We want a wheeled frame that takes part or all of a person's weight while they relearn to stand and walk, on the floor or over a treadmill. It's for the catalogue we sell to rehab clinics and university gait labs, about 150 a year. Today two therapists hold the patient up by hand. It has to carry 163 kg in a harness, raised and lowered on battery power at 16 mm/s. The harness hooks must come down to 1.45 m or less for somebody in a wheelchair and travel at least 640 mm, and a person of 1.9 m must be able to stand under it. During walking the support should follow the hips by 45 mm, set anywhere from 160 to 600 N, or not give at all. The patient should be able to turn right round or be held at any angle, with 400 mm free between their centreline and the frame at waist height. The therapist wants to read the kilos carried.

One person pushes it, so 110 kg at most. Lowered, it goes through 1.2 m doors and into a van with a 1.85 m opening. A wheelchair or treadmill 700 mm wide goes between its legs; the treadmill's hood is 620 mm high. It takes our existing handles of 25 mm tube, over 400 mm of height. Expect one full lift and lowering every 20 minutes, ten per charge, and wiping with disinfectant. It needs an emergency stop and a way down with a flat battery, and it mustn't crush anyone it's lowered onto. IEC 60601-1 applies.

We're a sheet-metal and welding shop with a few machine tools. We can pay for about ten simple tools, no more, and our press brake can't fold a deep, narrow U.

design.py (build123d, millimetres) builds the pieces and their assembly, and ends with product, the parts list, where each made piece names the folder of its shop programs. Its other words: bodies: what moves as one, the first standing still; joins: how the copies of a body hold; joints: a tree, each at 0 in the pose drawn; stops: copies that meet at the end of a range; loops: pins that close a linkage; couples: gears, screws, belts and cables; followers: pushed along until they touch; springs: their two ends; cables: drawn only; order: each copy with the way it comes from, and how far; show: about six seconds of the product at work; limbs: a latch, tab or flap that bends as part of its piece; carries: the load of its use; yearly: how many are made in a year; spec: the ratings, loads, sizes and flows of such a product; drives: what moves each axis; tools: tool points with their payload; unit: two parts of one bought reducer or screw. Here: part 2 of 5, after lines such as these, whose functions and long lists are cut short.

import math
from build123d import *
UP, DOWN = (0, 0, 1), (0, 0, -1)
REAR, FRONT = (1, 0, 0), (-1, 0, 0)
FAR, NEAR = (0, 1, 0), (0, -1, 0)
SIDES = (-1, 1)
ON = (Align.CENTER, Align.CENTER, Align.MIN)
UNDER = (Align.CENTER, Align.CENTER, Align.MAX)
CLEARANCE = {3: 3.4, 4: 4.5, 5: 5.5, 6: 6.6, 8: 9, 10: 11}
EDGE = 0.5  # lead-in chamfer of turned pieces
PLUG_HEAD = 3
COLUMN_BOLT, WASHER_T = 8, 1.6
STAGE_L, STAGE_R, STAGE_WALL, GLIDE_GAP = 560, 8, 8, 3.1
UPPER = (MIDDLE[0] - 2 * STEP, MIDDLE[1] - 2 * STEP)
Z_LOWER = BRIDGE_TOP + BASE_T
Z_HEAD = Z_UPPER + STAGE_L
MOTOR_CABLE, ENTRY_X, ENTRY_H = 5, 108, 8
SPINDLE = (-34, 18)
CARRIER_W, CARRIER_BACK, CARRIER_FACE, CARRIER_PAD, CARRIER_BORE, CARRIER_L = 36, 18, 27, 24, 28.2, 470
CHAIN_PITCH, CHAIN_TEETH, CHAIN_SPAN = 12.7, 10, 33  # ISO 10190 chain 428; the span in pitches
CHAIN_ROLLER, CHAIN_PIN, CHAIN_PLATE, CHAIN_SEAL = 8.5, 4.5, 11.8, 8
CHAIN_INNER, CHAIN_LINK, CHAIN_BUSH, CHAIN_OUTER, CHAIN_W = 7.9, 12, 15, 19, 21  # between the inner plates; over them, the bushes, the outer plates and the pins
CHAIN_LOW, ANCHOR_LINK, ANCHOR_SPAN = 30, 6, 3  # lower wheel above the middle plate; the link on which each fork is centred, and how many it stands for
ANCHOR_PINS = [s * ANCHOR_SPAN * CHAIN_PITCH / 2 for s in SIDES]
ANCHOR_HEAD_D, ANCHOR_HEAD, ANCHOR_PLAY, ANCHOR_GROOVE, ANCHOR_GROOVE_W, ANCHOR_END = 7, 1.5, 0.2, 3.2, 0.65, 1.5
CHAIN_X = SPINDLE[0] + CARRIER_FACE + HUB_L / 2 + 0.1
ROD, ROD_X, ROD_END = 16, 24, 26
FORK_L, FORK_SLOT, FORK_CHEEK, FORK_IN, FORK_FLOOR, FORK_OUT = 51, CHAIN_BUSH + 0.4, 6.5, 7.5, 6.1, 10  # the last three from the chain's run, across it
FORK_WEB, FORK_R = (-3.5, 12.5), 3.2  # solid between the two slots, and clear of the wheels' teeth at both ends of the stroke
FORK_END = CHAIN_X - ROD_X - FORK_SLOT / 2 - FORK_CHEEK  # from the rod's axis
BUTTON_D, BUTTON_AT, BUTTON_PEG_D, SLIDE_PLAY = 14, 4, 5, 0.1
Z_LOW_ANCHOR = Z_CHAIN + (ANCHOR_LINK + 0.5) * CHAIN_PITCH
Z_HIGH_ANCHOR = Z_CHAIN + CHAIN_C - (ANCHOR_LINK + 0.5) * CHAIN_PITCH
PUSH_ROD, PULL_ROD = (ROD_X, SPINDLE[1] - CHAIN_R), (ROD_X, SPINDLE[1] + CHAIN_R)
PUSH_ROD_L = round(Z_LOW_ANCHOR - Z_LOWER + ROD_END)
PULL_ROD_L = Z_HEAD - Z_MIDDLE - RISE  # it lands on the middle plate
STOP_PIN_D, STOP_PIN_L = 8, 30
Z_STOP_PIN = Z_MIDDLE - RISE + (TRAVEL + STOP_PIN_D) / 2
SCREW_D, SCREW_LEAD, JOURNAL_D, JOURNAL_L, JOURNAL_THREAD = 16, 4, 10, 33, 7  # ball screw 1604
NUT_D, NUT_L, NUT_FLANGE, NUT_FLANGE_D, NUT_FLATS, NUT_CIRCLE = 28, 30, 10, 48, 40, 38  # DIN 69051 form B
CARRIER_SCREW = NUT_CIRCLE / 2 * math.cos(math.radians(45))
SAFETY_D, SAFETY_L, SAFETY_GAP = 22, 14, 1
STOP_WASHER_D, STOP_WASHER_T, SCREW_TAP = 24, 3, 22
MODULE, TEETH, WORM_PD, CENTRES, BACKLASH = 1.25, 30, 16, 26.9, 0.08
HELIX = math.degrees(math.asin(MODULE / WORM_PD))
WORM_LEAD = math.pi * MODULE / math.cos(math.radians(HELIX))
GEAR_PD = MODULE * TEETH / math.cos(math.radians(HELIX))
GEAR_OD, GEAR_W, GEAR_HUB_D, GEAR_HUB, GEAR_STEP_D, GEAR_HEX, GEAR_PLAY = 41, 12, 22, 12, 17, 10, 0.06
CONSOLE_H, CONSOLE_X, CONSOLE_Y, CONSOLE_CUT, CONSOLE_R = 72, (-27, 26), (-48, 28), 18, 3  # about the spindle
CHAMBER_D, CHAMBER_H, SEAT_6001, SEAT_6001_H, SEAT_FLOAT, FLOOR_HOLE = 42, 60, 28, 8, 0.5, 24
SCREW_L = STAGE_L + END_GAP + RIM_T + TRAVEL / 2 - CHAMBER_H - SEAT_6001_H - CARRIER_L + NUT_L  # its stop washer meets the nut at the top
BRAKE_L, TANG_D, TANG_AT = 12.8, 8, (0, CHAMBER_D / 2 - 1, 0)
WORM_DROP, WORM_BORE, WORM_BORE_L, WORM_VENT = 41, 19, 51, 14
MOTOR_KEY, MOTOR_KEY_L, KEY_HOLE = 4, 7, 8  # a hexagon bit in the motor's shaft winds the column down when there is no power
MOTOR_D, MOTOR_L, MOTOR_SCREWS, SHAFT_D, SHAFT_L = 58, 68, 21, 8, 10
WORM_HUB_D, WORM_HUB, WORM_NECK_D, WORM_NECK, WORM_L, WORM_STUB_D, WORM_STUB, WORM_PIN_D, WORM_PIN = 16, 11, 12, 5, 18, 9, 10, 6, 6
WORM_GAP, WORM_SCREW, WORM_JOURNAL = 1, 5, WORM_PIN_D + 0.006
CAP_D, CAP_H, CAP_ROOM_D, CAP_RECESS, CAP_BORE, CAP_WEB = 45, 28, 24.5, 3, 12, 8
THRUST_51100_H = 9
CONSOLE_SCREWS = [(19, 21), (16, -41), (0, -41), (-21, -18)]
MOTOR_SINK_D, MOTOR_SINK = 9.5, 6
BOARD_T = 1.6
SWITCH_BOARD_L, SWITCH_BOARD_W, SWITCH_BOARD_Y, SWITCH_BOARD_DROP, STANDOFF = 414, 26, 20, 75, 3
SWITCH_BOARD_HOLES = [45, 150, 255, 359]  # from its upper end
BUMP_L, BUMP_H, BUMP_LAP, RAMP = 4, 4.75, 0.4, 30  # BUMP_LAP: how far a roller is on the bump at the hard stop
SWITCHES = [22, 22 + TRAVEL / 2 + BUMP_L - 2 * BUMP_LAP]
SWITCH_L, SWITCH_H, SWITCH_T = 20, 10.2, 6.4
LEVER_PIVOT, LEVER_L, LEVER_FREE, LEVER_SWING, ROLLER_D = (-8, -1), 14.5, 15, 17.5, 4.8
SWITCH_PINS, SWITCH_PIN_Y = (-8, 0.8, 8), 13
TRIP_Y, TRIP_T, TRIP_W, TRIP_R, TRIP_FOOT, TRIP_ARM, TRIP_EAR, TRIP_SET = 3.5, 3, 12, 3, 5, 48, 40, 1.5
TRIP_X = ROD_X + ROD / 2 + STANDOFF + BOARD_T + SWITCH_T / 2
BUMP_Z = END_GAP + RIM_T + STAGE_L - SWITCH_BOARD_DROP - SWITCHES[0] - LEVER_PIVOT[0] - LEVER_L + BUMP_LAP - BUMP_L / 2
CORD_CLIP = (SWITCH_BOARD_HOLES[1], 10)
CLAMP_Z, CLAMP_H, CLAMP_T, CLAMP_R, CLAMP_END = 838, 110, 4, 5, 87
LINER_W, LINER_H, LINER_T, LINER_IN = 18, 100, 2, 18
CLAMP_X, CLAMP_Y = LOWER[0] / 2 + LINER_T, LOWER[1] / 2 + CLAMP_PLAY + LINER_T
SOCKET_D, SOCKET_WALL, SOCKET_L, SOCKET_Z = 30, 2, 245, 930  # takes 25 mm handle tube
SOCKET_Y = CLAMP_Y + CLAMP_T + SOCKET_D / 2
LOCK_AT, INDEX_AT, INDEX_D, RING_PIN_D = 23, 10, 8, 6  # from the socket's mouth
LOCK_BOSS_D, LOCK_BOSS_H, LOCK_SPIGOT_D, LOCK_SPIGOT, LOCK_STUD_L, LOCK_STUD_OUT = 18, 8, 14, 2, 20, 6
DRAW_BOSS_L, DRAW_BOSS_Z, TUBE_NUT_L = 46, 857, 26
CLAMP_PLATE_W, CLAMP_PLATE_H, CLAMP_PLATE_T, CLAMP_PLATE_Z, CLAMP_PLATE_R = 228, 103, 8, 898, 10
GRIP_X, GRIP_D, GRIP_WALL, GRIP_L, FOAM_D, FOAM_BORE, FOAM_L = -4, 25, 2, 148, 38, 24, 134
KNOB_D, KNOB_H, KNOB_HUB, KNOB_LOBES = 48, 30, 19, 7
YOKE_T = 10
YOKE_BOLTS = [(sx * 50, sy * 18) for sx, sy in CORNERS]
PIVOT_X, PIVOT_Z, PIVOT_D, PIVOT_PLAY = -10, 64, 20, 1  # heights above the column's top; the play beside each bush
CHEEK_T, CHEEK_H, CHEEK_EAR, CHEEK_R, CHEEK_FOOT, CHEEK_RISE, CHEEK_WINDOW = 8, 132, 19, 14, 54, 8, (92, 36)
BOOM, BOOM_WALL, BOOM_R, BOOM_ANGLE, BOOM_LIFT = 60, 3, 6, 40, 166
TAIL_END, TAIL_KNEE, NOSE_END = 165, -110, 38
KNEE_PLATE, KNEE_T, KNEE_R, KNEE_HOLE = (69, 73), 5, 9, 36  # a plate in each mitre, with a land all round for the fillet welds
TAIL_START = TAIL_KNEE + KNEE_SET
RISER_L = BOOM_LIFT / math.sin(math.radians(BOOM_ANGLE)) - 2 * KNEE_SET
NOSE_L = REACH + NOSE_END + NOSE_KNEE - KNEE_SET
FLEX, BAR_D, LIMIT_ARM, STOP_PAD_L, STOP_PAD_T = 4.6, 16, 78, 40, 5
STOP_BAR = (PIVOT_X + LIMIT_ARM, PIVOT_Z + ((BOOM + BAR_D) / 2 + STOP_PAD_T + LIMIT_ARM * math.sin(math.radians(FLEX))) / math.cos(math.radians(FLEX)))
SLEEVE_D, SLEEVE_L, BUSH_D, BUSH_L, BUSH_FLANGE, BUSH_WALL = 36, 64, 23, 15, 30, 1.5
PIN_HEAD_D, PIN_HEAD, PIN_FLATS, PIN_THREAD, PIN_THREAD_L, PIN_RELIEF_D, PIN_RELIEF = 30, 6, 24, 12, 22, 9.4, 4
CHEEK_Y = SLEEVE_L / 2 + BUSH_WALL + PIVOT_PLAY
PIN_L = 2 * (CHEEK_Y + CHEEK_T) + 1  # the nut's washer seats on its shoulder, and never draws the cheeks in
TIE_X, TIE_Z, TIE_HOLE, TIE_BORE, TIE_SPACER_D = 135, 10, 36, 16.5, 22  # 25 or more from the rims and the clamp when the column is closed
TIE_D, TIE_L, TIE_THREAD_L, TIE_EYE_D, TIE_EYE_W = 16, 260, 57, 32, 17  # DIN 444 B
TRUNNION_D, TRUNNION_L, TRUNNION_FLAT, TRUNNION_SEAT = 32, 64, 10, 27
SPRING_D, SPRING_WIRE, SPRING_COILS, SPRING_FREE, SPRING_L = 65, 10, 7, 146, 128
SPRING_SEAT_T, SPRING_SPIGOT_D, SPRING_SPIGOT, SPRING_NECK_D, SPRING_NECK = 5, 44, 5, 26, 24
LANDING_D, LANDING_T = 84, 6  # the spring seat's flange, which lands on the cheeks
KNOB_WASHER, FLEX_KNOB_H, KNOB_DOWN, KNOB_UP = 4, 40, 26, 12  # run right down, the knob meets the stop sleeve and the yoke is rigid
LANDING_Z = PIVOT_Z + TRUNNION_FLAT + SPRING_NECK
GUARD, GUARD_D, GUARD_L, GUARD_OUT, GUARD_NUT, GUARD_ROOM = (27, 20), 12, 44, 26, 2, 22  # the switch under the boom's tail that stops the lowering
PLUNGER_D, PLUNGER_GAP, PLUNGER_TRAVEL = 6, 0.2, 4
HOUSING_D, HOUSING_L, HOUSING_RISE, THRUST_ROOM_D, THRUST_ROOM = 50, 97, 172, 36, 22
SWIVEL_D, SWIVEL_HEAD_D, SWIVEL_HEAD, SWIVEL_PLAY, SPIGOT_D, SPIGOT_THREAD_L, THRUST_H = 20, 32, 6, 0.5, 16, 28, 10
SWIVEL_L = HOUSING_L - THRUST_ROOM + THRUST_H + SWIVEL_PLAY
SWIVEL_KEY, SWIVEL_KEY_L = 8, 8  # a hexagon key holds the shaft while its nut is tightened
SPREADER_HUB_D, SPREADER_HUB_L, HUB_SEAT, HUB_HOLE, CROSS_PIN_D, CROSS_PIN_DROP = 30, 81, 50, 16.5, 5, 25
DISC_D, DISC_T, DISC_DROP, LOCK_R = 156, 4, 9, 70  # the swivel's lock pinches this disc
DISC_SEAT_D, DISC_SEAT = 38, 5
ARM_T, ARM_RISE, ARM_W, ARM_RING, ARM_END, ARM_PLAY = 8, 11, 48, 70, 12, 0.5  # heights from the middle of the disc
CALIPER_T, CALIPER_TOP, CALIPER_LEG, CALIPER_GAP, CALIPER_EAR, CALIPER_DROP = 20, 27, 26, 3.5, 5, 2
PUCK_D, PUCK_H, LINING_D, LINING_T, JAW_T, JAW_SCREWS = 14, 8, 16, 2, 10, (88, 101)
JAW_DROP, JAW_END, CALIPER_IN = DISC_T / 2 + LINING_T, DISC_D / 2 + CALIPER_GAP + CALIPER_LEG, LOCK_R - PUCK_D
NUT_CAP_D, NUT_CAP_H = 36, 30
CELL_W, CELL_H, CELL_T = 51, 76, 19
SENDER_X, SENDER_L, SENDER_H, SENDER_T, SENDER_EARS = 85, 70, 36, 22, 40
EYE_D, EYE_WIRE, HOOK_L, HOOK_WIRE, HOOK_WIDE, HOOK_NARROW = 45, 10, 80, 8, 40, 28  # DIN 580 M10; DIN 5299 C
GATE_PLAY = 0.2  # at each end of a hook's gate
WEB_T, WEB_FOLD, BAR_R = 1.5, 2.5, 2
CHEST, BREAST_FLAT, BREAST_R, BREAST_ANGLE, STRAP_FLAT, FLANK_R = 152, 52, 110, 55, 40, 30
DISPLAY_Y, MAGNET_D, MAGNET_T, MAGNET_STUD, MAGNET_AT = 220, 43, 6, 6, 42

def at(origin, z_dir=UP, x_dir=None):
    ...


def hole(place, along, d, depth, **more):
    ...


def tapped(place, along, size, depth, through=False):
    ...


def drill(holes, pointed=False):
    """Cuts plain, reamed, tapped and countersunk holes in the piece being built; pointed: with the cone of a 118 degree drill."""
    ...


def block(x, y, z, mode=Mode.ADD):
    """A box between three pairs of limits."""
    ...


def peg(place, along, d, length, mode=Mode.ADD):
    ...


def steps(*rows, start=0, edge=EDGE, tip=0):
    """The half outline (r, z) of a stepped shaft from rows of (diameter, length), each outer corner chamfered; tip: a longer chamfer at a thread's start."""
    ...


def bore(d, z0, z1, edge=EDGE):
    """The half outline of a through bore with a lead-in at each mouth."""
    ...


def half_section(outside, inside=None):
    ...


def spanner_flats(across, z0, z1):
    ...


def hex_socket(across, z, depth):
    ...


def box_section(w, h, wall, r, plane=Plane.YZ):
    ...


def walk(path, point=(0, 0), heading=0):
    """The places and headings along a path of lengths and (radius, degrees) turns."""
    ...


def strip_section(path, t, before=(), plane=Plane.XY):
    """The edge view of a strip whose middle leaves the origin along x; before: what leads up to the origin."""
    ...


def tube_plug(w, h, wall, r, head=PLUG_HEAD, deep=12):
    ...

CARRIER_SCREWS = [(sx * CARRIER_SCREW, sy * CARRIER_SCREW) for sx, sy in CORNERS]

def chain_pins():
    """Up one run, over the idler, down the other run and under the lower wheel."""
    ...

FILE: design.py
def make_chain():
    """From one fork over a wheel to the other, with an inner link at each end."""
    first = ANCHOR_LINK + (ANCHOR_SPAN + 1) // 2
    pins = chain_pins()[first:first + CHAIN_SPAN + CHAIN_TEETH // 2 - ANCHOR_SPAN + 1]
    links = [Location((p + q) / 2, math.degrees(math.atan2(q.Y - p.Y, q.X - p.X))) for p, q in zip(pins, pins[1:])]
    with BuildPart() as chain:
        for outer, inside, outside in ((0, CHAIN_INNER / 2, CHAIN_LINK / 2), (1, CHAIN_BUSH / 2, CHAIN_OUTER / 2)):
            with BuildSketch(Plane.XY.offset(inside)):
                with Locations(*links[outer::2]):
                    SlotCenterToCenter(CHAIN_PITCH, CHAIN_PLATE - 0.4 * outer)
            extrude(amount=outside - inside)
        mirror(about=Plane.XY)
        with Locations(*pins):
            Cylinder(CHAIN_ROLLER / 2, CHAIN_INNER)
            Cylinder(CHAIN_SEAL / 2, CHAIN_BUSH)
        with Locations(*pins[1:-1]):
            Cylinder(CHAIN_PIN / 2, CHAIN_W)
        with Locations(pins[0], pins[-1]):
            Cylinder(CHAIN_PIN / 2 + 0.02, CHAIN_W, mode=Mode.SUBTRACT)
    return chain.part


ANCHOR_L = ROD / 2 - FORK_END + ANCHOR_PLAY  # from its head to its clip


def make_anchor_pin():
    """Passes through a rod, both cheeks of its fork and the chain's last bush; the origin is under its head."""
    with BuildPart() as pin:
        revolve(half_section(steps((CHAIN_PIN, ANCHOR_END), (ANCHOR_GROOVE, ANCHOR_GROOVE_W), (CHAIN_PIN, ANCHOR_L), (ANCHOR_HEAD_D, ANCHOR_HEAD),
                                   start=-ANCHOR_L - ANCHOR_GROOVE_W - ANCHOR_END, edge=0.1, tip=0.5)), Axis.Z)
    return pin.part


def anchor_holes(z, x=ROD / 2, depth=ROD):
    return [hole((x, 0, z + dz), FRONT, 4.2, depth, ream=CHAIN_PIN + 0.02) for dz in ANCHOR_PINS]


FORK_HOLES = [*anchor_holes(0, -ROD / 2, -ROD / 2 - FORK_END), hole((FORK_END, BUTTON_AT, sum(FORK_WEB) / 2), REAR, BUTTON_PEG_D, FORK_CHEEK),
              hole((0, FORK_OUT, 0), NEAR, CLEARANCE[5], FORK_OUT - ROD / 2)]


def make_chain_fork():
    """Welded to a rod, whose axis is z. Its cheeks stand close beside the end bushes of both chains, as the outer plates of a link do."""
    along = (-FORK_L / 2, FORK_L / 2)
    with BuildPart() as fork:
        block((FORK_END, ROD / 2), (-FORK_IN, FORK_OUT), along)
        with BuildSketch(Plane.XZ.offset(FORK_IN)):
            with Locations(*[(CHAIN_X - ROD_X, end + s * FORK_L / 2) for s, end in zip(SIDES, FORK_WEB)]):
                RectangleRounded(FORK_SLOT, FORK_L, FORK_R)
        extrude(amount=-FORK_IN - FORK_FLOOR, mode=Mode.SUBTRACT)
        block((-ROD / 2, ROD / 2), (-FORK_IN, ROD / 2), along, Mode.SUBTRACT)
        drill(FORK_HOLES)
    return fork.part


PUSH_ROD_HOLES = [tapped((0, 0, 0), UP, 8, 20), hole((0, -ROD / 2, Z_STOP_PIN - Z_LOWER), FAR, STOP_PIN_D - 0.2, ROD, ream=STOP_PIN_D - 0.02), *anchor_holes(Z_LOW_ANCHOR - Z_LOWER)]
PULL_ROD_HOLES = [tapped((0, 0, 0), DOWN, 8, 20), *anchor_holes(Z_HIGH_ANCHOR - Z_HEAD), tapped((0, ROD / 2, Z_HIGH_ANCHOR - Z_HEAD), NEAR, 5, ROD, True)] + [
    tapped((ROD / 2, 0, -SWITCH_BOARD_DROP - z), FRONT, 3, 8) for z in SWITCH_BOARD_HOLES]


def make_push_rod():
    with BuildPart() as rod:
        Box(ROD, ROD, PUSH_ROD_L, align=ON)
        drill(PUSH_ROD_HOLES)
    return rod.part


def make_pull_rod():
    with BuildPart() as rod:
        Box(ROD, ROD, PULL_ROD_L, align=UNDER)
        drill(PULL_ROD_HOLES)
    return rod.part


TRIP_PATH = [TRIP_FOOT + CARRIER_L + NUT_FLANGE - TRIP_R, (TRIP_R + TRIP_T / 2, 90), TRIP_ARM]


def trip_bump():
    middle, run = TRIP_FOOT + BUMP_Z, BUMP_L / 2 + BUMP_H / math.tan(math.radians(RAMP))
    with BuildSketch() as bump, Locations((middle, TRIP_W / 2)):
        Polygon((-run, 0), (run, 0), (BUMP_L / 2, BUMP_H), (-BUMP_L / 2, BUMP_H), align=None)
    return bump.sketch


def trip_ear():
    """Lies under two screws of the spindle nut; its slots set how far the bump presses the rollers."""
    x, y = TRIP_X - TRIP_R - TRIP_T / 2 - TRIP_ARM - SPINDLE[0], SPINDLE[1] - TRIP_Y
    with BuildSketch() as ear:
        with Locations((0, -TRIP_W / 2)):
            Rectangle(TRIP_EAR, TRIP_W + 2, align=Align.MIN)
        with Locations((x, y)):
            Circle(SAFETY_D / 2 + 1, mode=Mode.SUBTRACT)
        with Locations(*[(x + s * CARRIER_SCREW, y - CARRIER_SCREW) for s in SIDES]):
            SlotCenterToCenter(TRIP_SET, CLEARANCE[5], rotation=90, mode=Mode.SUBTRACT)
    return ear.sketch


def make_trip_rod():
    """Stands along x in a slot of the middle plate; its bump presses an end switch at each end of the stroke."""
    end = walk(TRIP_PATH)[-1][0]
    with BuildPart() as rod:
        extrude(strip_section(TRIP_PATH, TRIP_T), TRIP_W / 2, both=True)
        extrude(trip_bump().moved(at((0, 0, 0), FAR, REAR)), TRIP_T / 2, both=True)
        extrude(trip_ear().moved(at(end, FRONT, FAR)), TRIP_T / 2, both=True)
    return rod.part


def make_switch_board():
    with BuildPart() as board:
        with BuildSketch():
            RectangleRounded(SWITCH_BOARD_L, SWITCH_BOARD_W, 2, align=Align.MIN)
            with Locations(*[(x, PULL_ROD[1] - SWITCH_BOARD_Y) for x in SWITCH_BOARD_HOLES]):
                Circle(1.6, mode=Mode.SUBTRACT)
            with Locations(*[(x + dx, SWITCH_PIN_Y) for x in SWITCHES for dx in SWITCH_PINS]):
                Circle(0.7, mode=Mode.SUBTRACT)
        extrude(amount=BOARD_T)
    return board.part


def make_end_switch():
    with BuildPart() as switch:
        block((-SWITCH_L / 2, SWITCH_L / 2), (0, SWITCH_H), (0, SWITCH_T))
        for x in SWITCH_PINS:  # terminals, bent down into the board
            block((x - 0.5, x + 0.5), (SWITCH_H, SWITCH_PIN_Y + 0.3), (2.9, 3.5))
            peg((x, SWITCH_PIN_Y, 3.5), DOWN, 1.3, 6.3)
        for z in (0, SWITCH_T - 1.2):  # the lever's hinge
            block((LEVER_PIVOT[0] - 1, LEVER_PIVOT[0] + 1), (-2, 0), (z, z + 1.2))
        peg((*LEVER_PIVOT, 0), UP, 0.8, SWITCH_T)
    return switch.part


def make_switch_lever():
    with BuildPart() as lever, Locations(Location((*LEVER_PIVOT, SWITCH_T / 2), -LEVER_FREE)):
        Cylinder(0.85, 3.8)
        Box(LEVER_L, 0.3, 3.6, align=(Align.MIN, Align.CENTER, Align.CENTER))
        with Locations((LEVER_L, -ROLLER_D / 2)):
            Cylinder(ROLLER_D / 2, 3.2)
        Cylinder(0.43, 3.8, mode=Mode.SUBTRACT)
    return lever.part


def make_cord_clip():
    """The origin is under its screw."""
    reach = CORD_CLIP[1] - PULL_ROD[1] + SWITCH_BOARD_Y
    with BuildPart() as clip:
        block((-4, 4), (reach, 3.5), (0, 1))
        peg((-4, reach, MOTOR_CABLE / 2 + 1), REAR, MOTOR_CABLE + 2, 8)
        drill([hole((-4, reach, MOTOR_CABLE / 2 + 1.05), REAR, MOTOR_CABLE, 8), hole((0, 0, 0), UP, 3.2, 1)])
    return clip.part


# ---------------------------------------------------------------- column: spindle drive

CONSOLE_TAPS = [tapped((*p, 0), DOWN, 5, 13) for p in CONSOLE_SCREWS]
MOTOR_SCREW_ZS = [-WORM_DROP + s * MOTOR_SCREWS for s in SIDES]


def console_outline():
    (x0, x1), (y0, y1) = CONSOLE_X, CONSOLE_Y
    with BuildSketch() as outline:
        Polygon((x0, y0), (x1, y0), (x1, y1), (x0 + CONSOLE_CUT, y1), (x0, y1 - CONSOLE_CUT), align=None)
        fillet(outline.vertices(), CONSOLE_R)
    return outline.sketch


def make_console():
    """The worm gear's housing, packed with grease and shut by its sealed bearings and the cap; the origin is on the spindle, under the top plate.
    Both ball bearings are push fits in H7 seats; the spindle's floats, and takes no thrust."""
    seat = -CHAMBER_H - SEAT_6001_H - SEAT_FLOAT
    with BuildPart() as console:
        extrude(console_outline(), CONSOLE_H, dir=DOWN)
        revolve(half_section([(FLOOR_HOLE / 2, -CONSOLE_H), (FLOOR_HOLE / 2, seat), (SEAT_6001 / 2, seat), (SEAT_6001 / 2, -CHAMBER_H - EDGE), (SEAT_6001 / 2 + EDGE, -CHAMBER_H),
                              (CHAMBER_D / 2, -CHAMBER_H), (CHAMBER_D / 2, -CAP_H), (CAP_D / 2, -CAP_H), (CAP_D / 2, -EDGE), (CAP_D / 2 + EDGE, 0)]), Axis.Z, mode=Mode.SUBTRACT)
        drill([hole(TANG_AT, DOWN, TANG_D, CHAMBER_H), *CONSOLE_TAPS])
        drill([hole((CONSOLE_X[1], -CENTRES, -WORM_DROP), FRONT, WORM_BORE, WORM_BORE_L, countersink=WORM_BORE + 2 * EDGE), hole((CONSOLE_X[0], -CENTRES, -WORM_DROP), REAR, WORM_VENT, 4)])
        with Locations(*[at((CONSOLE_X[0], -CENTRES, z), FRONT) for z in MOTOR_SCREW_ZS]):
            CounterBoreHole(CLEARANCE[5] / 2, MOTOR_SINK_D / 2, MOTOR_SINK)
    return console.part


BEARING_CAP = steps((CAP_D - 0.05, CAP_H), edge=0.3)
BEARING_CAP_BORE = [*bore(CAP_ROOM_D, 0, CAP_H)[:2], (CAP_ROOM_D / 2, CAP_RECESS), (CAP_BORE / 2, CAP_RECESS), (CAP_BORE / 2, CAP_RECESS + CAP_WEB),
                    (CAP_ROOM_D / 2, CAP_RECESS + CAP_WEB), *bore(CAP_ROOM_D, 0, CAP_H)[2:]]


def make_bearing_cap():
    """A thrust bearing lies on each side of its web: the spindle pushes it against the top plate, or pulls it onto the console's shoulder."""
    with BuildPart() as cap:
        revolve(half_section(BEARING_CAP, BEARING_CAP_BORE), Axis.Z)
    return cap.part


WORM_OD, WORM_ROOT = WORM_PD + 2 * MODULE, WORM_PD - 2.5 * MODULE
WORM_BLANK = steps((WORM_HUB_D, WORM_HUB), (WORM_NECK_D, WORM_NECK), (WORM_OD, WORM_L), (WORM_STUB_D, WORM_STUB), (WORM_JOURNAL, WORM_PIN))
WORM_START = WORM_HUB + WORM_NECK
WORM_GROOVE = WORM_LEAD / 2 - 2.5 * MODULE * math.tan(math.radians(20))  # width at the root
WORM_SOCKET = hole((0, 0, 0), UP, SHAFT_D, SHAFT_L - 0.5)
WORM_TAP = [tapped((WORM_HUB_D / 2, 0, WORM_SCREW), FRONT, 4, (WORM_HUB_D - SHAFT_D) / 2 + 1, True)]


def make_worm():
    flank, out = (WORM_OD - WORM_ROOT) / 2 + 0.2, math.tan(math.radians(20))
    with BuildPart() as groove:
        with BuildLine():
            Helix(WORM_LEAD, WORM_LEAD, WORM_PD / 2)
        with BuildSketch(Plane.XZ):
            Polygon((WORM_ROOT / 2, -WORM_GROOVE / 2), (WORM_ROOT / 2 + flank, -WORM_GROOVE / 2 - flank * out), (WORM_ROOT / 2 + flank, WORM_GROOVE / 2 + flank * out), (WORM_ROOT / 2, WORM_GROOVE / 2), align=None)
        sweep(is_frenet=True)
    with BuildPart() as worm:
        revolve(half_section(WORM_BLANK), Axis.Z)
        for k in range(-3, 3):
            add(groove.part.moved(Location((0, 0, WORM_START + WORM_L / 2 + k * WORM_LEAD))), mode=Mode.SUBTRACT)
        drill([WORM_SOCKET, *WORM_TAP])
    return worm.part


GEAR_BLANK = steps((GEAR_STEP_D, 1), (GEAR_HUB_D, GEAR_HUB), (GEAR_OD, GEAR_W), (GEAR_HUB_D, 1), start=-GEAR_W / 2 - GEAR_HUB - 1, edge=0.3)


def tooth_gap(z):
    """Its section at that height: away from the middle it follows the worm's round outward, and leans with its thread."""
    pressure = math.atan(math.tan(math.radians(20)) / math.cos(math.radians(HELIX)))
    shift = WORM_PD / 2 - math.sqrt((WORM_PD / 2) ** 2 - z ** 2)
    base, tip = GEAR_PD / 2 * math.cos(pressure), GEAR_OD / 2 + 0.2
    root = CENTRES - math.sqrt((WORM_OD / 2 + 0.4 * MODULE) ** 2 - z ** 2)
    lean = math.degrees(WORM_LEAD / math.pi / GEAR_PD * math.asin(2 * z / WORM_OD))

    def flank(r, side):
        roll = math.acos(min(base / r, 1))
        half = math.pi / 2 / TEETH - (1.5 * shift * math.tan(pressure) - BACKLASH) / GEAR_PD - math.tan(pressure) + pressure + math.tan(roll) - roll
        return Vector(r, 0).rotate(Axis.Z, lean + side * math.degrees(half))

    with BuildSketch(Plane.XY.offset(z)) as section:
        with BuildLine():
            for side in SIDES:
                ThreePointArc(*[flank(r, side) for r in (root, (root + tip) / 2, tip)])
            for r in (root, tip):
                Line(flank(r, -1), flank(r, 1))
        make_face()
    return section.sketch


def make_worm_wheel():
    """Throated, so that it bears on the worm along a line."""
    with BuildPart() as gap:
        loft([tooth_gap(k * (GEAR_W / 4 + 0.1)) for k in range(-2, 3)])
    with BuildPart() as wheel:
        revolve(half_section(GEAR_BLANK), Axis.Z)
        Torus(CENTRES, CENTRES - GEAR_PD / 2 - MODULE, mode=Mode.SUBTRACT)
        with PolarLocations(0, TEETH, 180 / TEETH):
            add(gap.part, mode=Mode.SUBTRACT)
        hex_socket(GEAR_HEX + GEAR_PLAY, 2 * GEAR_HUB, 4 * GEAR_HUB)
    return wheel.part


SPINDLE_TOP = SEAT_6001_H + GEAR_HUB + GEAR_W + 2 + JOURNAL_L


def make_spindle():
    """The origin is the shoulder under its bearing."""
    with BuildPart() as spindle:
        revolve(half_section(steps((SCREW_D, SCREW_L), (12, SEAT_6001_H), (JOURNAL_D, SPINDLE_TOP - SEAT_6001_H), start=-SCREW_L)), Axis.Z)
        with BuildSketch(Plane.XY.offset(SEAT_6001_H)):
            RegularPolygon(GEAR_HEX / 2 + 0.001, 6, major_radius=False)
        extrude(amount=GEAR_HUB + GEAR_W + 1.5)
        drill([tapped((0, 0, -SCREW_L), UP, 8, SCREW_TAP)])
    return spindle.part


def make_bearing_nut():
    """Takes the spindle's pull into the upper thrust bearing; it is run down until the end play is gone."""
    with BuildPart() as nut:
        add(ring(JOURNAL_D, 18, JOURNAL_THREAD))
        with PolarLocations(9, 4):
            Box(4, 3, JOURNAL_THREAD, align=ON, mode=Mode.SUBTRACT)
    return nut.part


def make_stop_washer():
    return ring(8.4, STOP_WASHER_D, STOP_WASHER_T)


def make_spindle_nut():
    with BuildPart() as nut:
        with BuildSketch():
            Circle(NUT_FLANGE_D / 2)
            Rectangle(NUT_FLATS, 2 * NUT_FLANGE_D, mode=Mode.INTERSECT)
            with Locations(*CARRIER_SCREWS, *[(0, s * NUT_CIRCLE / 2) for s in SIDES]):
                Circle(CLEARANCE[5] / 2, mode=Mode.SUBTRACT)
        extrude(amount=NUT_FLANGE)
        peg((0, 0, 0), DOWN, NUT_D, NUT_L)
        block((-SAFETY_D / 2, SAFETY_D / 2), (-3, 3), (NUT_FLANGE - 4, NUT_FLANGE), Mode.SUBTRACT)  # slot that drives the safety nut
        drill([hole((0, 0, NUT_FLANGE), DOWN, SCREW_D + 0.1, NUT_FLANGE + NUT_L)])
    return nut.part


def make_safety_nut():
    """Runs unloaded just above the ball nut, and lands on it if the balls fail."""
    with BuildPart() as nut:
        peg((0, 0, SAFETY_GAP), UP, SAFETY_D, SAFETY_L)
        block((0.5 - SAFETY_D / 2, SAFETY_D / 2 - 0.5), (-3, 3), (-2.5, SAFETY_GAP))
        drill([hole((0, 0, -3), UP, SCREW_D + 0.1, SAFETY_L + 5)])
    return nut.part


def make_brake_spring():
    with BuildPart() as spring:
        Cylinder(GEAR_HUB_D / 2 + 2, BRAKE_L, align=ON)
        block((-1, 1), (0, CHAMBER_D / 2 + 2.8), (0, 2))
        Cylinder(GEAR_HUB_D / 2 + 0.02, BRAKE_L, align=ON, mode=Mode.SUBTRACT)
    return spring.part


def make_motor():
    """The origin is on its flange, which leads its heat into console and top plate; the shaft points to +z."""
    with BuildPart() as motor:
        revolve(half_section(steps((MOTOR_D - 6, 10), (MOTOR_D, MOTOR_L - 10), start=-MOTOR_L, edge=1.5)), Axis.Z)
        peg((0, 0, 0), UP, WORM_BORE - 0.04, WORM_GAP - 0.2)
        drill([hole((0, 0, WORM_GAP), DOWN, SHAFT_D + 0.06, WORM_GAP + MOTOR_L)] + [hole((s * MOTOR_SCREWS, 0, 0), DOWN, 5, 10) for s in SIDES])
        peg((0, 0, -12), DOWN, 40.6, 40.1, Mode.SUBTRACT)
    return motor.part


def make_motor_rotor():
    with BuildPart() as rotor:
        peg((0, 0, -12.05), DOWN, 40, 40)
        peg((0, 0, -MOTOR_L), UP, SHAFT_D, MOTOR_L + SHAFT_L)
        hex_socket(MOTOR_KEY, MOTOR_KEY_L - MOTOR_L, MOTOR_KEY_L)
        block((SHAFT_D / 2 - 0.5, SHAFT_D), (-SHAFT_D, SHAFT_D), (WORM_GAP, SHAFT_L), Mode.SUBTRACT)
    return rotor.part


def ring(inside, outside, height):
    with BuildPart() as part:
        Cylinder(outside / 2, height, align=ON)
        Cylinder(inside / 2, height, align=ON, mode=Mode.SUBTRACT)
    return part.part


def make_spindle_bearing_inner():
    return ring(12, 17.1, 8)


def make_spindle_bearing_outer():
    return ring(17.2, 28, 8)


def make_worm_bearing_inner():
    return ring(6, 10.2, 6)


def make_worm_bearing_outer():
    return ring(10.3, 19, 6)


def make_cap_bush():
    return ring(JOURNAL_D + 0.05, CAP_BORE, CAP_WEB - 1)

def thrust_race(inside, outside, height, balls=0):
    """One washer of a thrust ball bearing, from z = 0; with balls, also the balls that run on it."""
    ball = 0.45 * height
    with BuildPart() as race:
        add(ring(inside, outside, (height - ball) / 2))
        if balls:
            with Locations((0, 0, height / 2 - 0.05)):
                with PolarLocations((inside + outside) / 4, balls):
                    Sphere(ball / 2 + 0.05)
    return race.part


def make_spindle_thrust_seat():
    return thrust_race(11, 24, THRUST_51100_H)


def make_spindle_thrust_race():
    return thrust_race(10, 23.8, THRUST_51100_H, 10)


# ---------------------------------------------------------------- handle clamp

CLAMP_BEND = (CLAMP_R + CLAMP_T / 2, -90)
CLAMP_SIDE = CLAMP_X + CLAMP_END - CLAMP_R
CLAMP_BRACKET = ([CLAMP_Y - CLAMP_R, CLAMP_BEND, CLAMP_SIDE], CLAMP_T, [CLAMP_SIDE, CLAMP_BEND, CLAMP_Y - CLAMP_R])


def make_clamp_bracket():
    with BuildPart() as bracket:
        extrude(strip_section(*CLAMP_BRACKET), CLAMP_H / 2, both=True)
    return bracket.part


DRAW_SCREWS = [(s * SOCKET_Y, z) for z in (SOCKET_Z, DRAW_BOSS_Z) for s in SIDES]


def make_clamp_plate():
    with BuildPart() as plate:
        with BuildSketch():
            RectangleRounded(CLAMP_PLATE_W, CLAMP_PLATE_H, CLAMP_PLATE_R)
            with Locations(*[(y, z - CLAMP_PLATE_Z) for y, z in DRAW_SCREWS]):
                Circle(CLEARANCE[8] / 2, mode=Mode.SUBTRACT)
        extrude(amount=CLAMP_PLATE_T)
    return plate.part


def make_clamp_liner():
    with BuildPart() as liner:
        with BuildSketch():
            RectangleRounded(LINER_H, LINER_W, 2)
        extrude(amount=LINER_T)
    return liner.part


SOCKET_HOLES = [hole((LOCK_AT, 0, SOCKET_D / 2), DOWN, LOCK_SPIGOT_D, SOCKET_D / 4), hole((LOCK_AT, -SOCKET_D / 2, 0), FAR, RING_PIN_D + 0.2, SOCKET_D), hole((INDEX_AT, -SOCKET_D / 2, 0), FAR, INDEX_D, SOCKET_D)]


def make_handle_socket():
    with BuildPart() as socket:
        peg((0, 0, 0), REAR, SOCKET_D, SOCKET_L)
        drill([hole((0, 0, 0), REAR, SOCKET_D - 2 * SOCKET_WALL, SOCKET_L), *SOCKET_HOLES])
    return socket.part


GRIP_START = 6  # just inside the saddle's horns, from the socket's axis
GRIP_SADDLE = hole((-GRIP_D / 2, 0, 0), REAR, SOCKET_D, GRIP_D)


def make_grip_tube():
    """Saddled to the socket, whose axis is x."""
    with BuildPart() as tube:
        peg((0, GRIP_START, 0), FAR, GRIP_D, GRIP_L - GRIP_START)
        drill([hole((0, 0, 0), FAR, GRIP_D - 2 * GRIP_WALL, GRIP_L), GRIP_SADDLE])
    return tube.part


LOCK_BOSS = steps((LOCK_SPIGOT_D - 0.1, LOCK_SPIGOT), (LOCK_BOSS_D, LOCK_BOSS_H), start=-LOCK_SPIGOT)
LOCK_BOSS_HOLES = [tapped((0, 0, LOCK_BOSS_H), DOWN, 8, LOCK_BOSS_H + LOCK_SPIGOT, True)]
DRAW_BOSS = steps((SOCKET_D, DRAW_BOSS_L), edge=1)
DRAW_BOSS_HOLES = [tapped((0, 0, DRAW_BOSS_L), DOWN, 8, 26)]
TUBE_NUT = steps((SOCKET_D - 2 * SOCKET_WALL - 0.1, TUBE_NUT_L))
TUBE_NUT_HOLES = [tapped((0, 0, TUBE_NUT_L), DOWN, 8, TUBE_NUT_L, True)]


def make_lock_boss():
    with BuildPart() as boss:
        revolve(half_section(LOCK_BOSS), Axis.Z)
        drill(LOCK_BOSS_HOLES)
    return boss.part


def make_draw_boss():
    with BuildPart() as boss:
        revolve(half_section(DRAW_BOSS), Axis.Z)
        drill(DRAW_BOSS_HOLES)
    return boss.part


def make_tube_nut():
    with BuildPart() as nut:
        revolve(half_section(TUBE_NUT), Axis.Z)
        drill(TUBE_NUT_HOLES)
    return nut.part


def make_foam_grip():
    with BuildPart() as grip:
        Cylinder(FOAM_D / 2, FOAM_L, align=ON)
        fillet(grip.edges().filter_by(GeomType.CIRCLE), 3)
        Cylinder(FOAM_BORE / 2, FOAM_L, align=ON, mode=Mode.SUBTRACT)
    return grip.part


def make_grip_plug():
    with BuildPart() as plug:
        revolve(half_section([(GRIP_D / 2 - GRIP_WALL, -12), (GRIP_D / 2 - GRIP_WALL, 0), (GRIP_D / 2, 0), (GRIP_D / 2, 2), (GRIP_D / 2 - 1, PLUG_HEAD)]), Axis.Z)
        peg((0, 0, 0), DOWN, GRIP_D - 2 * GRIP_WALL - 3, 12, Mode.SUBTRACT)
    return plug.part


def star_knob(d, height, hub, stud=0):
    with BuildPart() as knob:
        with BuildSketch(Plane.XY.offset(0.58 * height)) as star:
            Circle(d / 2)
            with PolarLocations(0.68 * d, KNOB_LOBES):
                Circle(0.24 * d, mode=Mode.SUBTRACT)
            fillet(star.vertices(), 0.07 * d)
        extrude(amount=0.42 * height)
        revolve(half_section([(hub / 2, 0), (hub / 2, 0.58 * height), (d / 2 - 2, 0.58 * height), (d / 2 + 1, 0.7 * height), (d / 2 + 1, 0.82 * height), (0.36 * d, height)]), Axis.Z, mode=Mode.INTERSECT)
        Cylinder(hub / 2, 0.6 * height, align=ON)
        peg((0, 0, height), DOWN, hub, 1, Mode.SUBTRACT)
        if stud:
            peg((0, 0, 0), DOWN, 8, stud)
        else:
            peg((0, 0, 0), UP, TIE_D, height, Mode.SUBTRACT)
    return knob.part


def make_clamp_knob():
    return star_knob(KNOB_D, KNOB_H, KNOB_HUB, 30)


def make_lock_knob():
    return star_knob(KNOB_D, KNOB_H, KNOB_HUB, LOCK_STUD_L)


def make_ring_pin():
    """Its ring hangs along x."""
    with BuildPart() as pin:
        revolve(half_section(steps((RING_PIN_D, SOCKET_D + 7), (10, 2), (6, 7), start=-SOCKET_D - 7)), Axis.Z)
        with Locations((RING_PIN_D / 2 - 0.7, 0, -SOCKET_D - 1.3)):
            Sphere(1.25)
        with Locations((11.5, 0, 5.5)):
            Torus(11.5, 0.9)
    return pin.part


# ---------------------------------------------------------------- yoke

CHEEK_HOLES = [hole((x, z, CHEEK_T), DOWN, d - 0.3, CHEEK_T, ream=d) for x, z, d in ((PIVOT_X, PIVOT_Z, PIVOT_D), (TIE_X, TIE_Z, TIE_D))]


def make_yoke_plate():
    with BuildPart() as plate:
        with BuildSketch():
            RectangleRounded(*UPPER, STAGE_R)
            with Locations(*YOKE_BOLTS):
                Circle(CLEARANCE[COLUMN_BOLT] / 2, mode=Mode.SUBTRACT)
            with Locations(GUARD):
                Circle(GUARD_ROOM / 2, mode=Mode.SUBTRACT)
        extrude(amount=YOKE_T)
    return plate.part


def cheek_outline():
    """It stands clear above the rims, and drops to an ear for the tie rod's pin behind them; over that pin a round lobe takes the spring seat."""
    foot, under, low, rear = CHEEK_FOOT, YOKE_T + CHEEK_RISE, TIE_Z - CHEEK_EAR, TIE_X + CHEEK_EAR
    peak, valley, nose = LANDING_Z + CHEEK_R * (math.sqrt(2) - 1), 28, PIVOT_X - 30
    with BuildSketch() as outline:
        Polygon((-foot, YOKE_T), (foot, YOKE_T), (foot + CHEEK_RISE, under), (TIE_X - CHEEK_EAR - 12, under), (TIE_X - CHEEK_EAR + 4, low), (rear, low), (rear, peak - CHEEK_EAR), (TIE_X, peak),
                (TIE_X - valley, peak - valley), (STOP_BAR[0] + 16, CHEEK_H), (STOP_BAR[0] - 16, CHEEK_H), (nose, PIVOT_Z + 22), align=None)
        fillet(outline.vertices().filter_by(lambda v: abs(v.Y - YOKE_T) > 1), CHEEK_R)
        with Locations(STOP_BAR):
            Circle(BAR_D / 2 + 0.1, mode=Mode.SUBTRACT)
        with Locations((STOP_BAR[0], PIVOT_Z)):
            SlotOverall(*CHEEK_WINDOW, mode=Mode.SUBTRACT)
    return outline.sketch


def make_cheek():
    with BuildPart() as cheek:
        extrude(cheek_outline(), CHEEK_T)
        drill(CHEEK_HOLES)
    return cheek.part


def make_stop_bar():
    with BuildPart() as bar:
        Cylinder(BAR_D / 2, 2 * (CHEEK_Y + CHEEK_T))
    return bar.part


def make_stop_pad():
    """Spreads the stop bar's load to the side walls of the boom."""
    with BuildPart() as pad:
        with BuildSketch():
            RectangleRounded(STOP_PAD_L, BOOM - 2 * BOOM_R, 3)
        extrude(amount=STOP_PAD_T)
    return pad.part


def boom_tube(length, start, end, holes=()):
    """Square tube along x from the origin; start and end: how far each cut leans, in degrees."""
    with BuildPart() as tube:
        extrude(box_section(BOOM, BOOM, BOOM_WALL, BOOM_R, Plane.YZ.offset(-BOOM)), length + 2 * BOOM)
        split(bisect_by=Plane((0, 0, 0), z_dir=Vector(REAR).rotate(Axis.Y, start)), keep=Keep.TOP)
        split(bisect_by=Plane((length, 0, 0), z_dir=Vector(REAR).rotate(Axis.Y, end)), keep=Keep.BOTTOM)
        drill(holes)
    return tube.part


BOOM_TAIL = (TAIL_END - TAIL_START, BOOM_ANGLE / 2, 0, [hole((PIVOT_X - TAIL_START, -BOOM / 2, 0), FAR, SLEEVE_D, BOOM), hole((TIE_X - TAIL_START, 0, BOOM / 2), DOWN, TIE_HOLE, BOOM),
                                                        hole((TIE_X - TAIL_START, -BOOM / 2, 0), FAR, TRUNNION_D, BOOM)])
BOOM_RISER = (RISER_L, -BOOM_ANGLE / 2, -BOOM_ANGLE / 2)
BOOM_NOSE = (NOSE_L, 0, BOOM_ANGLE / 2, [hole((NOSE_END, 0, BOOM / 2), DOWN, HOUSING_D, BOOM)])


def make_boom_tail():
    return boom_tube(*BOOM_TAIL)


def make_boom_riser():
    return boom_tube(*BOOM_RISER)


def make_boom_nose():
    return boom_tube(*BOOM_NOSE)


def make_knee_plate():
    """Carries the top and bottom walls of the tubes round the knee, so that they don't fold; its hole vents the riser."""
    with BuildPart() as plate:
        with BuildSketch():
            RectangleRounded(*KNEE_PLATE, KNEE_R)
            Circle(KNEE_HOLE / 2, mode=Mode.SUBTRACT)
        extrude(amount=KNEE_T)
    return plate.part


def make_boom_plug():
    return tube_plug(BOOM, BOOM, BOOM_WALL, BOOM_R, deep=10)


PIVOT_SLEEVE = steps((SLEEVE_D - 0.1, SLEEVE_L))
PIVOT_SLEEVE_BORE = bore(BUSH_D, 0, SLEEVE_L)
TRUNNION = steps((TRUNNION_D - 0.08, TRUNNION_L), start=-TRUNNION_L / 2)
SPRING_SEAT = steps((SPRING_NECK_D, SPRING_NECK), (LANDING_D, LANDING_T), (SPRING_SPIGOT_D, SPRING_SPIGOT), start=-SPRING_NECK - LANDING_T)
SPRING_SEAT_HOLE = bore(TIE_BORE, -SPRING_NECK - LANDING_T, SPRING_SPIGOT)
SPRING_CAP = steps((SPRING_SPIGOT_D, SPRING_SPIGOT), (SPRING_D, SPRING_SEAT_T), start=-SPRING_SPIGOT)
SPRING_CAP_HOLE = bore(TIE_BORE, -SPRING_SPIGOT, SPRING_SEAT_T)


def make_pivot_sleeve():
    with BuildPart() as sleeve:
        revolve(half_section(PIVOT_SLEEVE, PIVOT_SLEEVE_BORE), Axis.Z)
    return sleeve.part


def pin_outline(d):
    return steps((PIN_THREAD, PIN_THREAD_L - PIN_RELIEF), (PIN_RELIEF_D, PIN_RELIEF), (d - 0.03, PIN_L), (PIN_HEAD_D, PIN_HEAD), start=-PIN_L - PIN_THREAD_L, tip=1.2)


def cheek_pin(d):
    with BuildPart() as pin:
        revolve(half_section(pin_outline(d)), Axis.Z)
        spanner_flats(PIN_FLATS, 1, PIN_HEAD)
    return pin.part


def make_pivot_pin():
    return cheek_pin(PIVOT_D)


def make_tie_pin():
    return cheek_pin(TIE_D)


def make_tie_spacer():
    return ring(TIE_BORE, TIE_SPACER_D, CHEEK_Y - TIE_EYE_W / 2 - PIVOT_PLAY)


def make_trunnion():
    """Rocks in the boom's side walls and slides on the tie rod, so that the spring stays square and the rod is only pulled; the rod runs along x."""
    with BuildPart() as trunnion:
        revolve(half_section(TRUNNION), Axis.Z)
        block((TRUNNION_FLAT, TRUNNION_D), (-TRUNNION_D, TRUNNION_D), (-TRUNNION_SEAT / 2, TRUNNION_SEAT / 2), Mode.SUBTRACT)
        drill([hole((TRUNNION_FLAT, 0, 0), FRONT, TIE_BORE, TRUNNION_D)])
    return trunnion.part


def make_pivot_bush():
    with BuildPart() as bush:
        revolve(half_section([(BUSH_D / 2, -BUSH_L), (BUSH_D / 2, 0), (BUSH_FLANGE / 2, 0), (BUSH_FLANGE / 2, BUSH_WALL)], [(PIVOT_D / 2 + 0.01, -BUSH_L), (PIVOT_D / 2 + 0.01, BUSH_WALL)]), Axis.Z)
    return bush.part


def make_spring_seat():
    """With no patient its flange lands on the cheeks, and the boom hangs under it by its own weight, free to ride up."""
    with BuildPart() as seat:
        revolve(half_section(SPRING_SEAT, SPRING_SEAT_HOLE), Axis.Z)
    return seat.part


def make_spring_cap():
    with BuildPart() as cap:
        revolve(half_section(SPRING_CAP, SPRING_CAP_HOLE), Axis.Z)
    return cap.part


def make_flex_spring():
    """88 N/mm, which is 4.5 N/mm at the hooks; the knob sets from 140 to 660 N of support at half of the boom's travel."""
    return ring(SPRING_D - 2 * SPRING_WIRE, SPRING_D, SPRING_L)


def make_stop_sleeve():
    return ring(17, 25, SPRING_L - KNOB_DOWN - 2 * SPRING_SPIGOT)


def make_flex_knob():
    return star_knob(80, FLEX_KNOB_H, 32)


def make_knob_washer():
    return ring(17, 30, KNOB_WASHER)


def make_tie_rod():
    with BuildPart() as rod:
        peg((0, -TIE_EYE_W / 2, 0), FAR, TIE_EYE_D, TIE_EYE_W)
        peg((0, 0, 0), UP, TIE_D, TIE_L)
        drill([hole((0, -TIE_EYE_W / 2, 0), FAR, TIE_D + 0.03, TIE_EYE_W)])
    return rod.part


def make_guard_switch():
    """The origin is level with the column's top. Two nuts set it just clear of the boom at rest; it opens after 0.8 mm, when the hooks have risen by 17."""
    with BuildPart() as switch:
        revolve(half_section(steps((GUARD_D, GUARD_L), start=GUARD_OUT - GUARD_L)), Axis.Z)
        peg((0, 0, GUARD_OUT), DOWN, PLUNGER_D + 0.1, 4, Mode.SUBTRACT)
        peg((0, 0, GUARD_OUT - 4), DOWN, PLUNGER_D + 2.1, 2 + PLUNGER_TRAVEL, Mode.SUBTRACT)
    return switch.part


def make_guard_plunger():
    with BuildPart() as plunger:
        peg((0, 0, GUARD_OUT - 4), UP, PLUNGER_D, PIVOT_Z - BOOM / 2 - PLUNGER_GAP - GUARD_OUT + 4)
        fillet(plunger.edges().group_by(Axis.Z)[-1], PLUNGER_D / 2 - 0.5)
        peg((0, 0, GUARD_OUT - 4), DOWN, PLUNGER_D + 2, 2)
    return plunger.part


def make_guard_nut():
    return hex_nut(GUARD_D, 14, GUARD_NUT)


SWIVEL_HOUSING = steps((HOUSING_D - 0.1, HOUSING_L), edge=1)
SWIVEL_KEY_HOLE = hole((0, 0, SWIVEL_L + SWIVEL_HEAD), DOWN, SWIVEL_KEY, SWIVEL_KEY_L + 1)
SWIVEL_SHAFT = steps((SPIGOT_D, SPIGOT_THREAD_L), (SPIGOT_D - 0.1, SPREADER_HUB_L - HUB_SEAT - 4), (SWIVEL_D - 0.03, HUB_SEAT + SWIVEL_L), (SWIVEL_HEAD_D, SWIVEL_HEAD),
                     start=4 - SPREADER_HUB_L - SPIGOT_THREAD_L, tip=1.4)
DISC_BOSS = DISC_DROP + DISC_T / 2
SPREADER_HUB = steps((SPREADER_HUB_D - 0.1, SPREADER_HUB_L - DISC_SEAT - DISC_BOSS), (DISC_SEAT_D, DISC_SEAT), (SPREADER_HUB_D - 0.1, DISC_BOSS), start=-SPREADER_HUB_L)
CALIPER_HOLES = [tapped((LOCK_R, CALIPER_TOP, CALIPER_T / 2), NEAR, 8, CALIPER_TOP - PUCK_H - DISC_T / 2, True),
                 hole((LOCK_R, DISC_T / 2 + CALIPER_GAP, CALIPER_T / 2), FAR, PUCK_D + 0.5, PUCK_H + CALIPER_DROP + 0.5 - CALIPER_GAP),
                 *[tapped((x, -JAW_DROP, CALIPER_T / 2), FAR, 6, 13) for x in JAW_SCREWS]]
LOCK_JAW_HOLES = [hole((x, 0, 0), UP, CLEARANCE[6], JAW_T) for x in JAW_SCREWS]


def housing_bore(stock=0):
    """stock: left on the diameter of the bush seats until the welding is done."""
    floor = HOUSING_L - THRUST_ROOM
    return [*bore(BUSH_D - stock, 0, floor, EDGE + stock / 2), (THRUST_ROOM_D / 2, floor), *bore(THRUST_ROOM_D, 0, HOUSING_L)[2:]]


def hub_bore(stock=0):
    """stock: left on the diameter of the shaft's seat until the welding is done."""
    return [*bore(HUB_HOLE, -SPREADER_HUB_L, 0)[:2], (HUB_HOLE / 2, -HUB_SEAT), ((SWIVEL_D - stock) / 2, -HUB_SEAT), *bore(SWIVEL_D - stock, -SPREADER_HUB_L, 0, EDGE + stock / 2)[2:]]


def cross_hole(d):
    return [hole((0, -d / 2, -CROSS_PIN_DROP), FAR, CROSS_PIN_D, d)]


def make_swivel_housing():
    with BuildPart() as housing:
        revolve(half_section(SWIVEL_HOUSING, housing_bore()), Axis.Z)
    return housing.part


def make_swivel_shaft():
    """The origin is level with the top of the spreader's hub, in which it runs on at full size."""
    with BuildPart() as shaft:
        revolve(half_section(SWIVEL_SHAFT), Axis.Z)
        drill([*cross_hole(SWIVEL_D), SWIVEL_KEY_HOLE])
        hex_socket(SWIVEL_KEY, SWIVEL_L + SWIVEL_HEAD, SWIVEL_KEY_L)
    return shaft.part


def make_spreader_hub():
    with BuildPart() as hub:
        revolve(half_section(SPREADER_HUB, hub_bore()), Axis.Z)
        drill(cross_hole(SPREADER_HUB_D))
    return hub.part


def make_lock_disc():
    """Welded on the hub's turned shoulder, which sets it square. 1.3 kN on two friction faces holds about 70 N m, wherever it stands."""
    return ring(SPREADER_HUB_D, DISC_D, DISC_T)


def make_lock_arm():
    """A collar on the swivel's housing. The caliper slides up and down in its window, which takes the braking torque; x runs out from the swivel's axis."""
    window = (JAW_END - CALIPER_IN + 2 * ARM_PLAY, CALIPER_T + 2 * ARM_PLAY)
    with BuildPart() as arm:
        with BuildSketch() as outline:
            Circle(ARM_RING / 2)
            Rectangle(JAW_END + ARM_END, ARM_W, align=(Align.MIN, Align.CENTER))
            fillet(outline.vertices().filter_by(lambda v: abs(v.Y) > 1), ARM_T)
            Circle(HOUSING_D / 2 + 0.1, mode=Mode.SUBTRACT)
            with Locations(((CALIPER_IN + JAW_END) / 2, 0)):
                Rectangle(*window, mode=Mode.SUBTRACT)
                with GridLocations(window[0] - ARM_T / 2, window[1] - ARM_T / 2, 2, 2):  # corner reliefs
                    Circle(ARM_T / 2, mode=Mode.SUBTRACT)
        extrude(amount=ARM_T)
    return arm.part


def lock_caliper_outline():
    """x runs out from the swivel's axis, y up from the middle of the disc."""
    leg, over, ears = JAW_END - CALIPER_LEG, DISC_T / 2 + CALIPER_GAP, ARM_RISE + ARM_T + CALIPER_DROP
    with BuildSketch() as outline:
        Polygon((CALIPER_IN - CALIPER_EAR, ears), (CALIPER_IN, ears), (CALIPER_IN, over), (leg, over), (leg, -JAW_DROP), (JAW_END, -JAW_DROP), (JAW_END, ears), (JAW_END + CALIPER_EAR, ears),
                (JAW_END + CALIPER_EAR, CALIPER_TOP), (CALIPER_IN - CALIPER_EAR, CALIPER_TOP), align=None)
        fillet(outline.vertices().filter_by(lambda v: abs(v.Y - ears) > 0.1), 2)
    return outline.sketch


def make_lock_caliper():
    """It floats: the knob lifts it until the lining meets the disc, wherever the welds have left that. Opened, it drops onto its ears, and the lining is clear."""
    with BuildPart() as caliper:
        extrude(lock_caliper_outline(), CALIPER_T, dir=UP)
        drill(CALIPER_HOLES, pointed=True)
    return caliper.part


def lock_jaw_outline():
    start = LOCK_R - CALIPER_T / 2
    with BuildSketch() as outline, Locations((start, 0)):
        RectangleRounded(JAW_END - start, CALIPER_T, 3, align=(Align.MIN, Align.CENTER))
    return outline.sketch


def make_lock_jaw():
    with BuildPart() as jaw:
        extrude(lock_jaw_outline(), JAW_T)
        drill(LOCK_JAW_HOLES)
    return jaw.part


def disc(d, height):
    with BuildPart() as part:
        Cylinder(d / 2, height, align=ON)
    return part.part


def make_lock_puck():
    return disc(PUCK_D, PUCK_H)


def make_lock_lining():
    return disc(LINING_D, LINING_T)


def make_swivel_bush():
    return ring(SWIVEL_D + 0.03, BUSH_D, BUSH_L)


def make_swivel_thrust_seat():
    return thrust_race(21, 35, THRUST_H)


def make_swivel_thrust_race():
    return thrust_race(SWIVEL_D, 34.8, THRUST_H, 13)


def make_swivel_cap():
    with BuildPart() as cap:
        revolve(half_section([(THRUST_ROOM_D / 2, -5), (THRUST_ROOM_D / 2, 0), (22, 0), (22, 2), (16, 4)]), Axis.Z)
        peg((0, 0, 1), DOWN, THRUST_ROOM_D - 3, 6, Mode.SUBTRACT)
    return cap.part


def make_nut_cap():
    """A soft dome over the swivel's nut and the shaft's end, above the patient's head."""
    with BuildPart() as cap:
        Cylinder(NUT_CAP_D / 2, NUT_CAP_H, align=ON)
        fillet(cap.edges().group_by(Axis.Z)[-1], NUT_CAP_D / 3)
        hex_socket(24, 20, 20)
        peg((0, 0, 0), UP, SPIGOT_D + 1, NUT_CAP_H - 5, Mode.SUBTRACT)
    return cap.part


def make_load_cell():
    """S beam, standing on the origin."""
    with BuildPart() as cell:
        with BuildSketch(Plane.XZ):
            RectangleRounded(CELL_W, CELL_H, 3, align=(Align.CENTER, Align.MIN))
            with Locations((8, 23), (-8, CELL_H - 23)):
                SlotOverall(CELL_W, 5, mode=Mode.SUBTRACT)
        extrude(amount=CELL_T / 2, both=True)
        for s in SIDES:  # sealed pockets of the gauges
            peg((0, s * CELL_T / 2, CELL_H / 2), (0, -s, 0), 19, 2, Mode.SUBTRACT)
        drill([hole((0, 0, 0), UP, 10, 20), hole((0, 0, CELL_H), DOWN, 10, 20)])
    return cell.part


def make_scale_sender():
    with BuildPart() as sender:
        with BuildSketch():
            RectangleRounded(SENDER_L, SENDER_H, 4)
        extrude(amount=SENDER_T)
        fillet(sender.edges().group_by(Axis.Z)[-1], 2)
        with BuildSketch():
            SlotCenterToCenter(2 * SENDER_EARS, 12)
            with GridLocations(2 * SENDER_EARS, 1, 2, 1):
                Circle(CLEARANCE[3] / 2, mode=Mode.SUBTRACT)
        extrude(amount=3)
    return sender.part


def make_scale_display():
    with BuildPart() as display:
        with BuildSketch():
            RectangleRounded(130, 72, 8)
        extrude(amount=24)
        fillet(display.edges().group_by(Axis.Z)[-1], 3)
        block((-52, 52), (-8, 26), (23, 24), Mode.SUBTRACT)
        with Locations((0, -21, 24)), GridLocations(28, 1, 4, 1):
            Cylinder(6, 2)
        drill([hole((s * MAGNET_AT, 0, 0), UP, 4, MAGNET_STUD + 2) for s in SIDES])
    return display.part


def make_display_magnet():
    with BuildPart() as magnet:
        Cylinder(MAGNET_D / 2, MAGNET_T, align=UNDER)
        fillet(magnet.edges().group_by(Axis.Z)[-1], 2)
        peg((0, 0, 0), UP, 4, MAGNET_STUD)
    return magnet.part


def make_eye_bolt():
    with BuildPart() as eye:
        with Locations(at((0, 0, EYE_D / 2), FAR)):
            Torus((EYE_D - EYE_WIRE) / 2, EYE_WIRE / 2)
        split(bisect_by=Plane.XY.offset(4))
        Cone(12.5, 10, 8, align=ON)
        peg((0, 0, 0), DOWN, 10, 17)
    return eye.part


HOOK_SMALL, HOOK_BIG = (HOOK_NARROW - HOOK_WIRE) / 2, (HOOK_WIDE - HOOK_WIRE) / 2
HOOK_LOW, HOOK_HIGH = HOOK_SMALL - HOOK_WIRE / 2, HOOK_L - 1.5 * HOOK_WIRE - HOOK_BIG
HOOK_LEAN = math.degrees(math.asin((HOOK_BIG - HOOK_SMALL) / (HOOK_HIGH - HOOK_LOW)))
GATE_RUN = (HOOK_HIGH - HOOK_LOW) * math.cos(math.radians(HOOK_LEAN))
GATE_OUT, GATE_UP = Vector(REAR).rotate(Axis.Y, HOOK_LEAN), Vector(UP).rotate(Axis.Y, HOOK_LEAN)
GATE_AT = at(Vector(0, 0, HOOK_LOW) + GATE_OUT * HOOK_SMALL + GATE_UP * GATE_RUN / 2, GATE_UP, GATE_OUT)


def make_snap_hook():
    """Pear-shaped; the load bears at the origin, in its narrow end."""
    with BuildPart() as hook:
        with BuildLine(Plane.XZ) as wire:
            top = CenterArc((0, HOOK_HIGH), HOOK_BIG, -HOOK_LEAN, 180 + 2 * HOOK_LEAN)
            foot = CenterArc((0, HOOK_LOW), HOOK_SMALL, 180 + HOOK_LEAN, 180 - 2 * HOOK_LEAN)
            Line(top @ 1, foot @ 0)
        with BuildSketch(Plane(top @ 0, z_dir=top % 0)):
            Circle(HOOK_WIRE / 2)
        sweep(path=wire.wire())
        with Locations(GATE_AT), Locations(*[(0, 0, s * (GATE_RUN / 2 - 3)) for s in SIDES]):
            Box(6, 3, 8)  # flattened ends, in the gate's forks
    return hook.part


def make_hook_gate():
    with BuildPart() as gate:
        Cylinder(HOOK_WIRE / 2, GATE_RUN - 2 * GATE_PLAY)
        Cylinder(HOOK_WIRE / 2 + 1.5, GATE_RUN / 2)  # screw sleeve
        with Locations(*[(0, 0, s * (GATE_RUN / 2 - 3)) for s in SIDES]):
            Box(HOOK_WIRE + 1, 3, 8, mode=Mode.SUBTRACT)
    return gate.part


# ---------------------------------------------------------------- harness

def quarter(offset, first=BREAST_FLAT):
    """From the breastbone round to the flank, at that distance outside the pads."""
    return [first, (BREAST_R + offset, BREAST_ANGLE), STRAP_FLAT, (FLANK_R + offset, 90 - BREAST_ANGLE)]


GIRTH = walk(quarter(0), (0, -CHEST))
STRAP_SEAT = (GIRTH[2][0] + GIRTH[3][0]) / 2  # middle of the flat that straps are sewn to
STRAP_ALONG = Vector(REAR).rotate(Axis.Z, BREAST_ANGLE)
STRAP_OUT = Vector(NEAR).rotate(Axis.Z, BREAST_ANGLE)
FLANK_X, FLANK = GIRTH[4][0].X, -GIRTH[4][0].Y
LOOP_R = BAR_R + 0.05 + WEB_T / 2
OVER_BELTS = 1.5 * WEB_T  # from the pads to the middle of what is sewn on the belts
NEST, FOLD_R = WEB_T + 0.1, 1.5 * WEB_T  # from layer to layer of a doubled strap; a tight fold


def sewn_loop(way, lap=12, r=LOOP_R, free=2):
    """A webbing end that goes round a bar and comes back to lie on itself."""
    drop = 2 * r - WEB_T - 0.1 - 2 * WEB_FOLD * (1 - math.cos(math.pi / 4))
    return [(r, way * 180), free, (WEB_FOLD, way * 45), drop * math.sqrt(2), (WEB_FOLD, -way * 45), lap]


def round_the_back(offset, ends):
    """Both halves of a band that is drawn from the middle of the back."""
    half = quarter(offset) + ends
    return half, half[::-1]


HANGER_TURN = 90 - BREAST_ANGLE
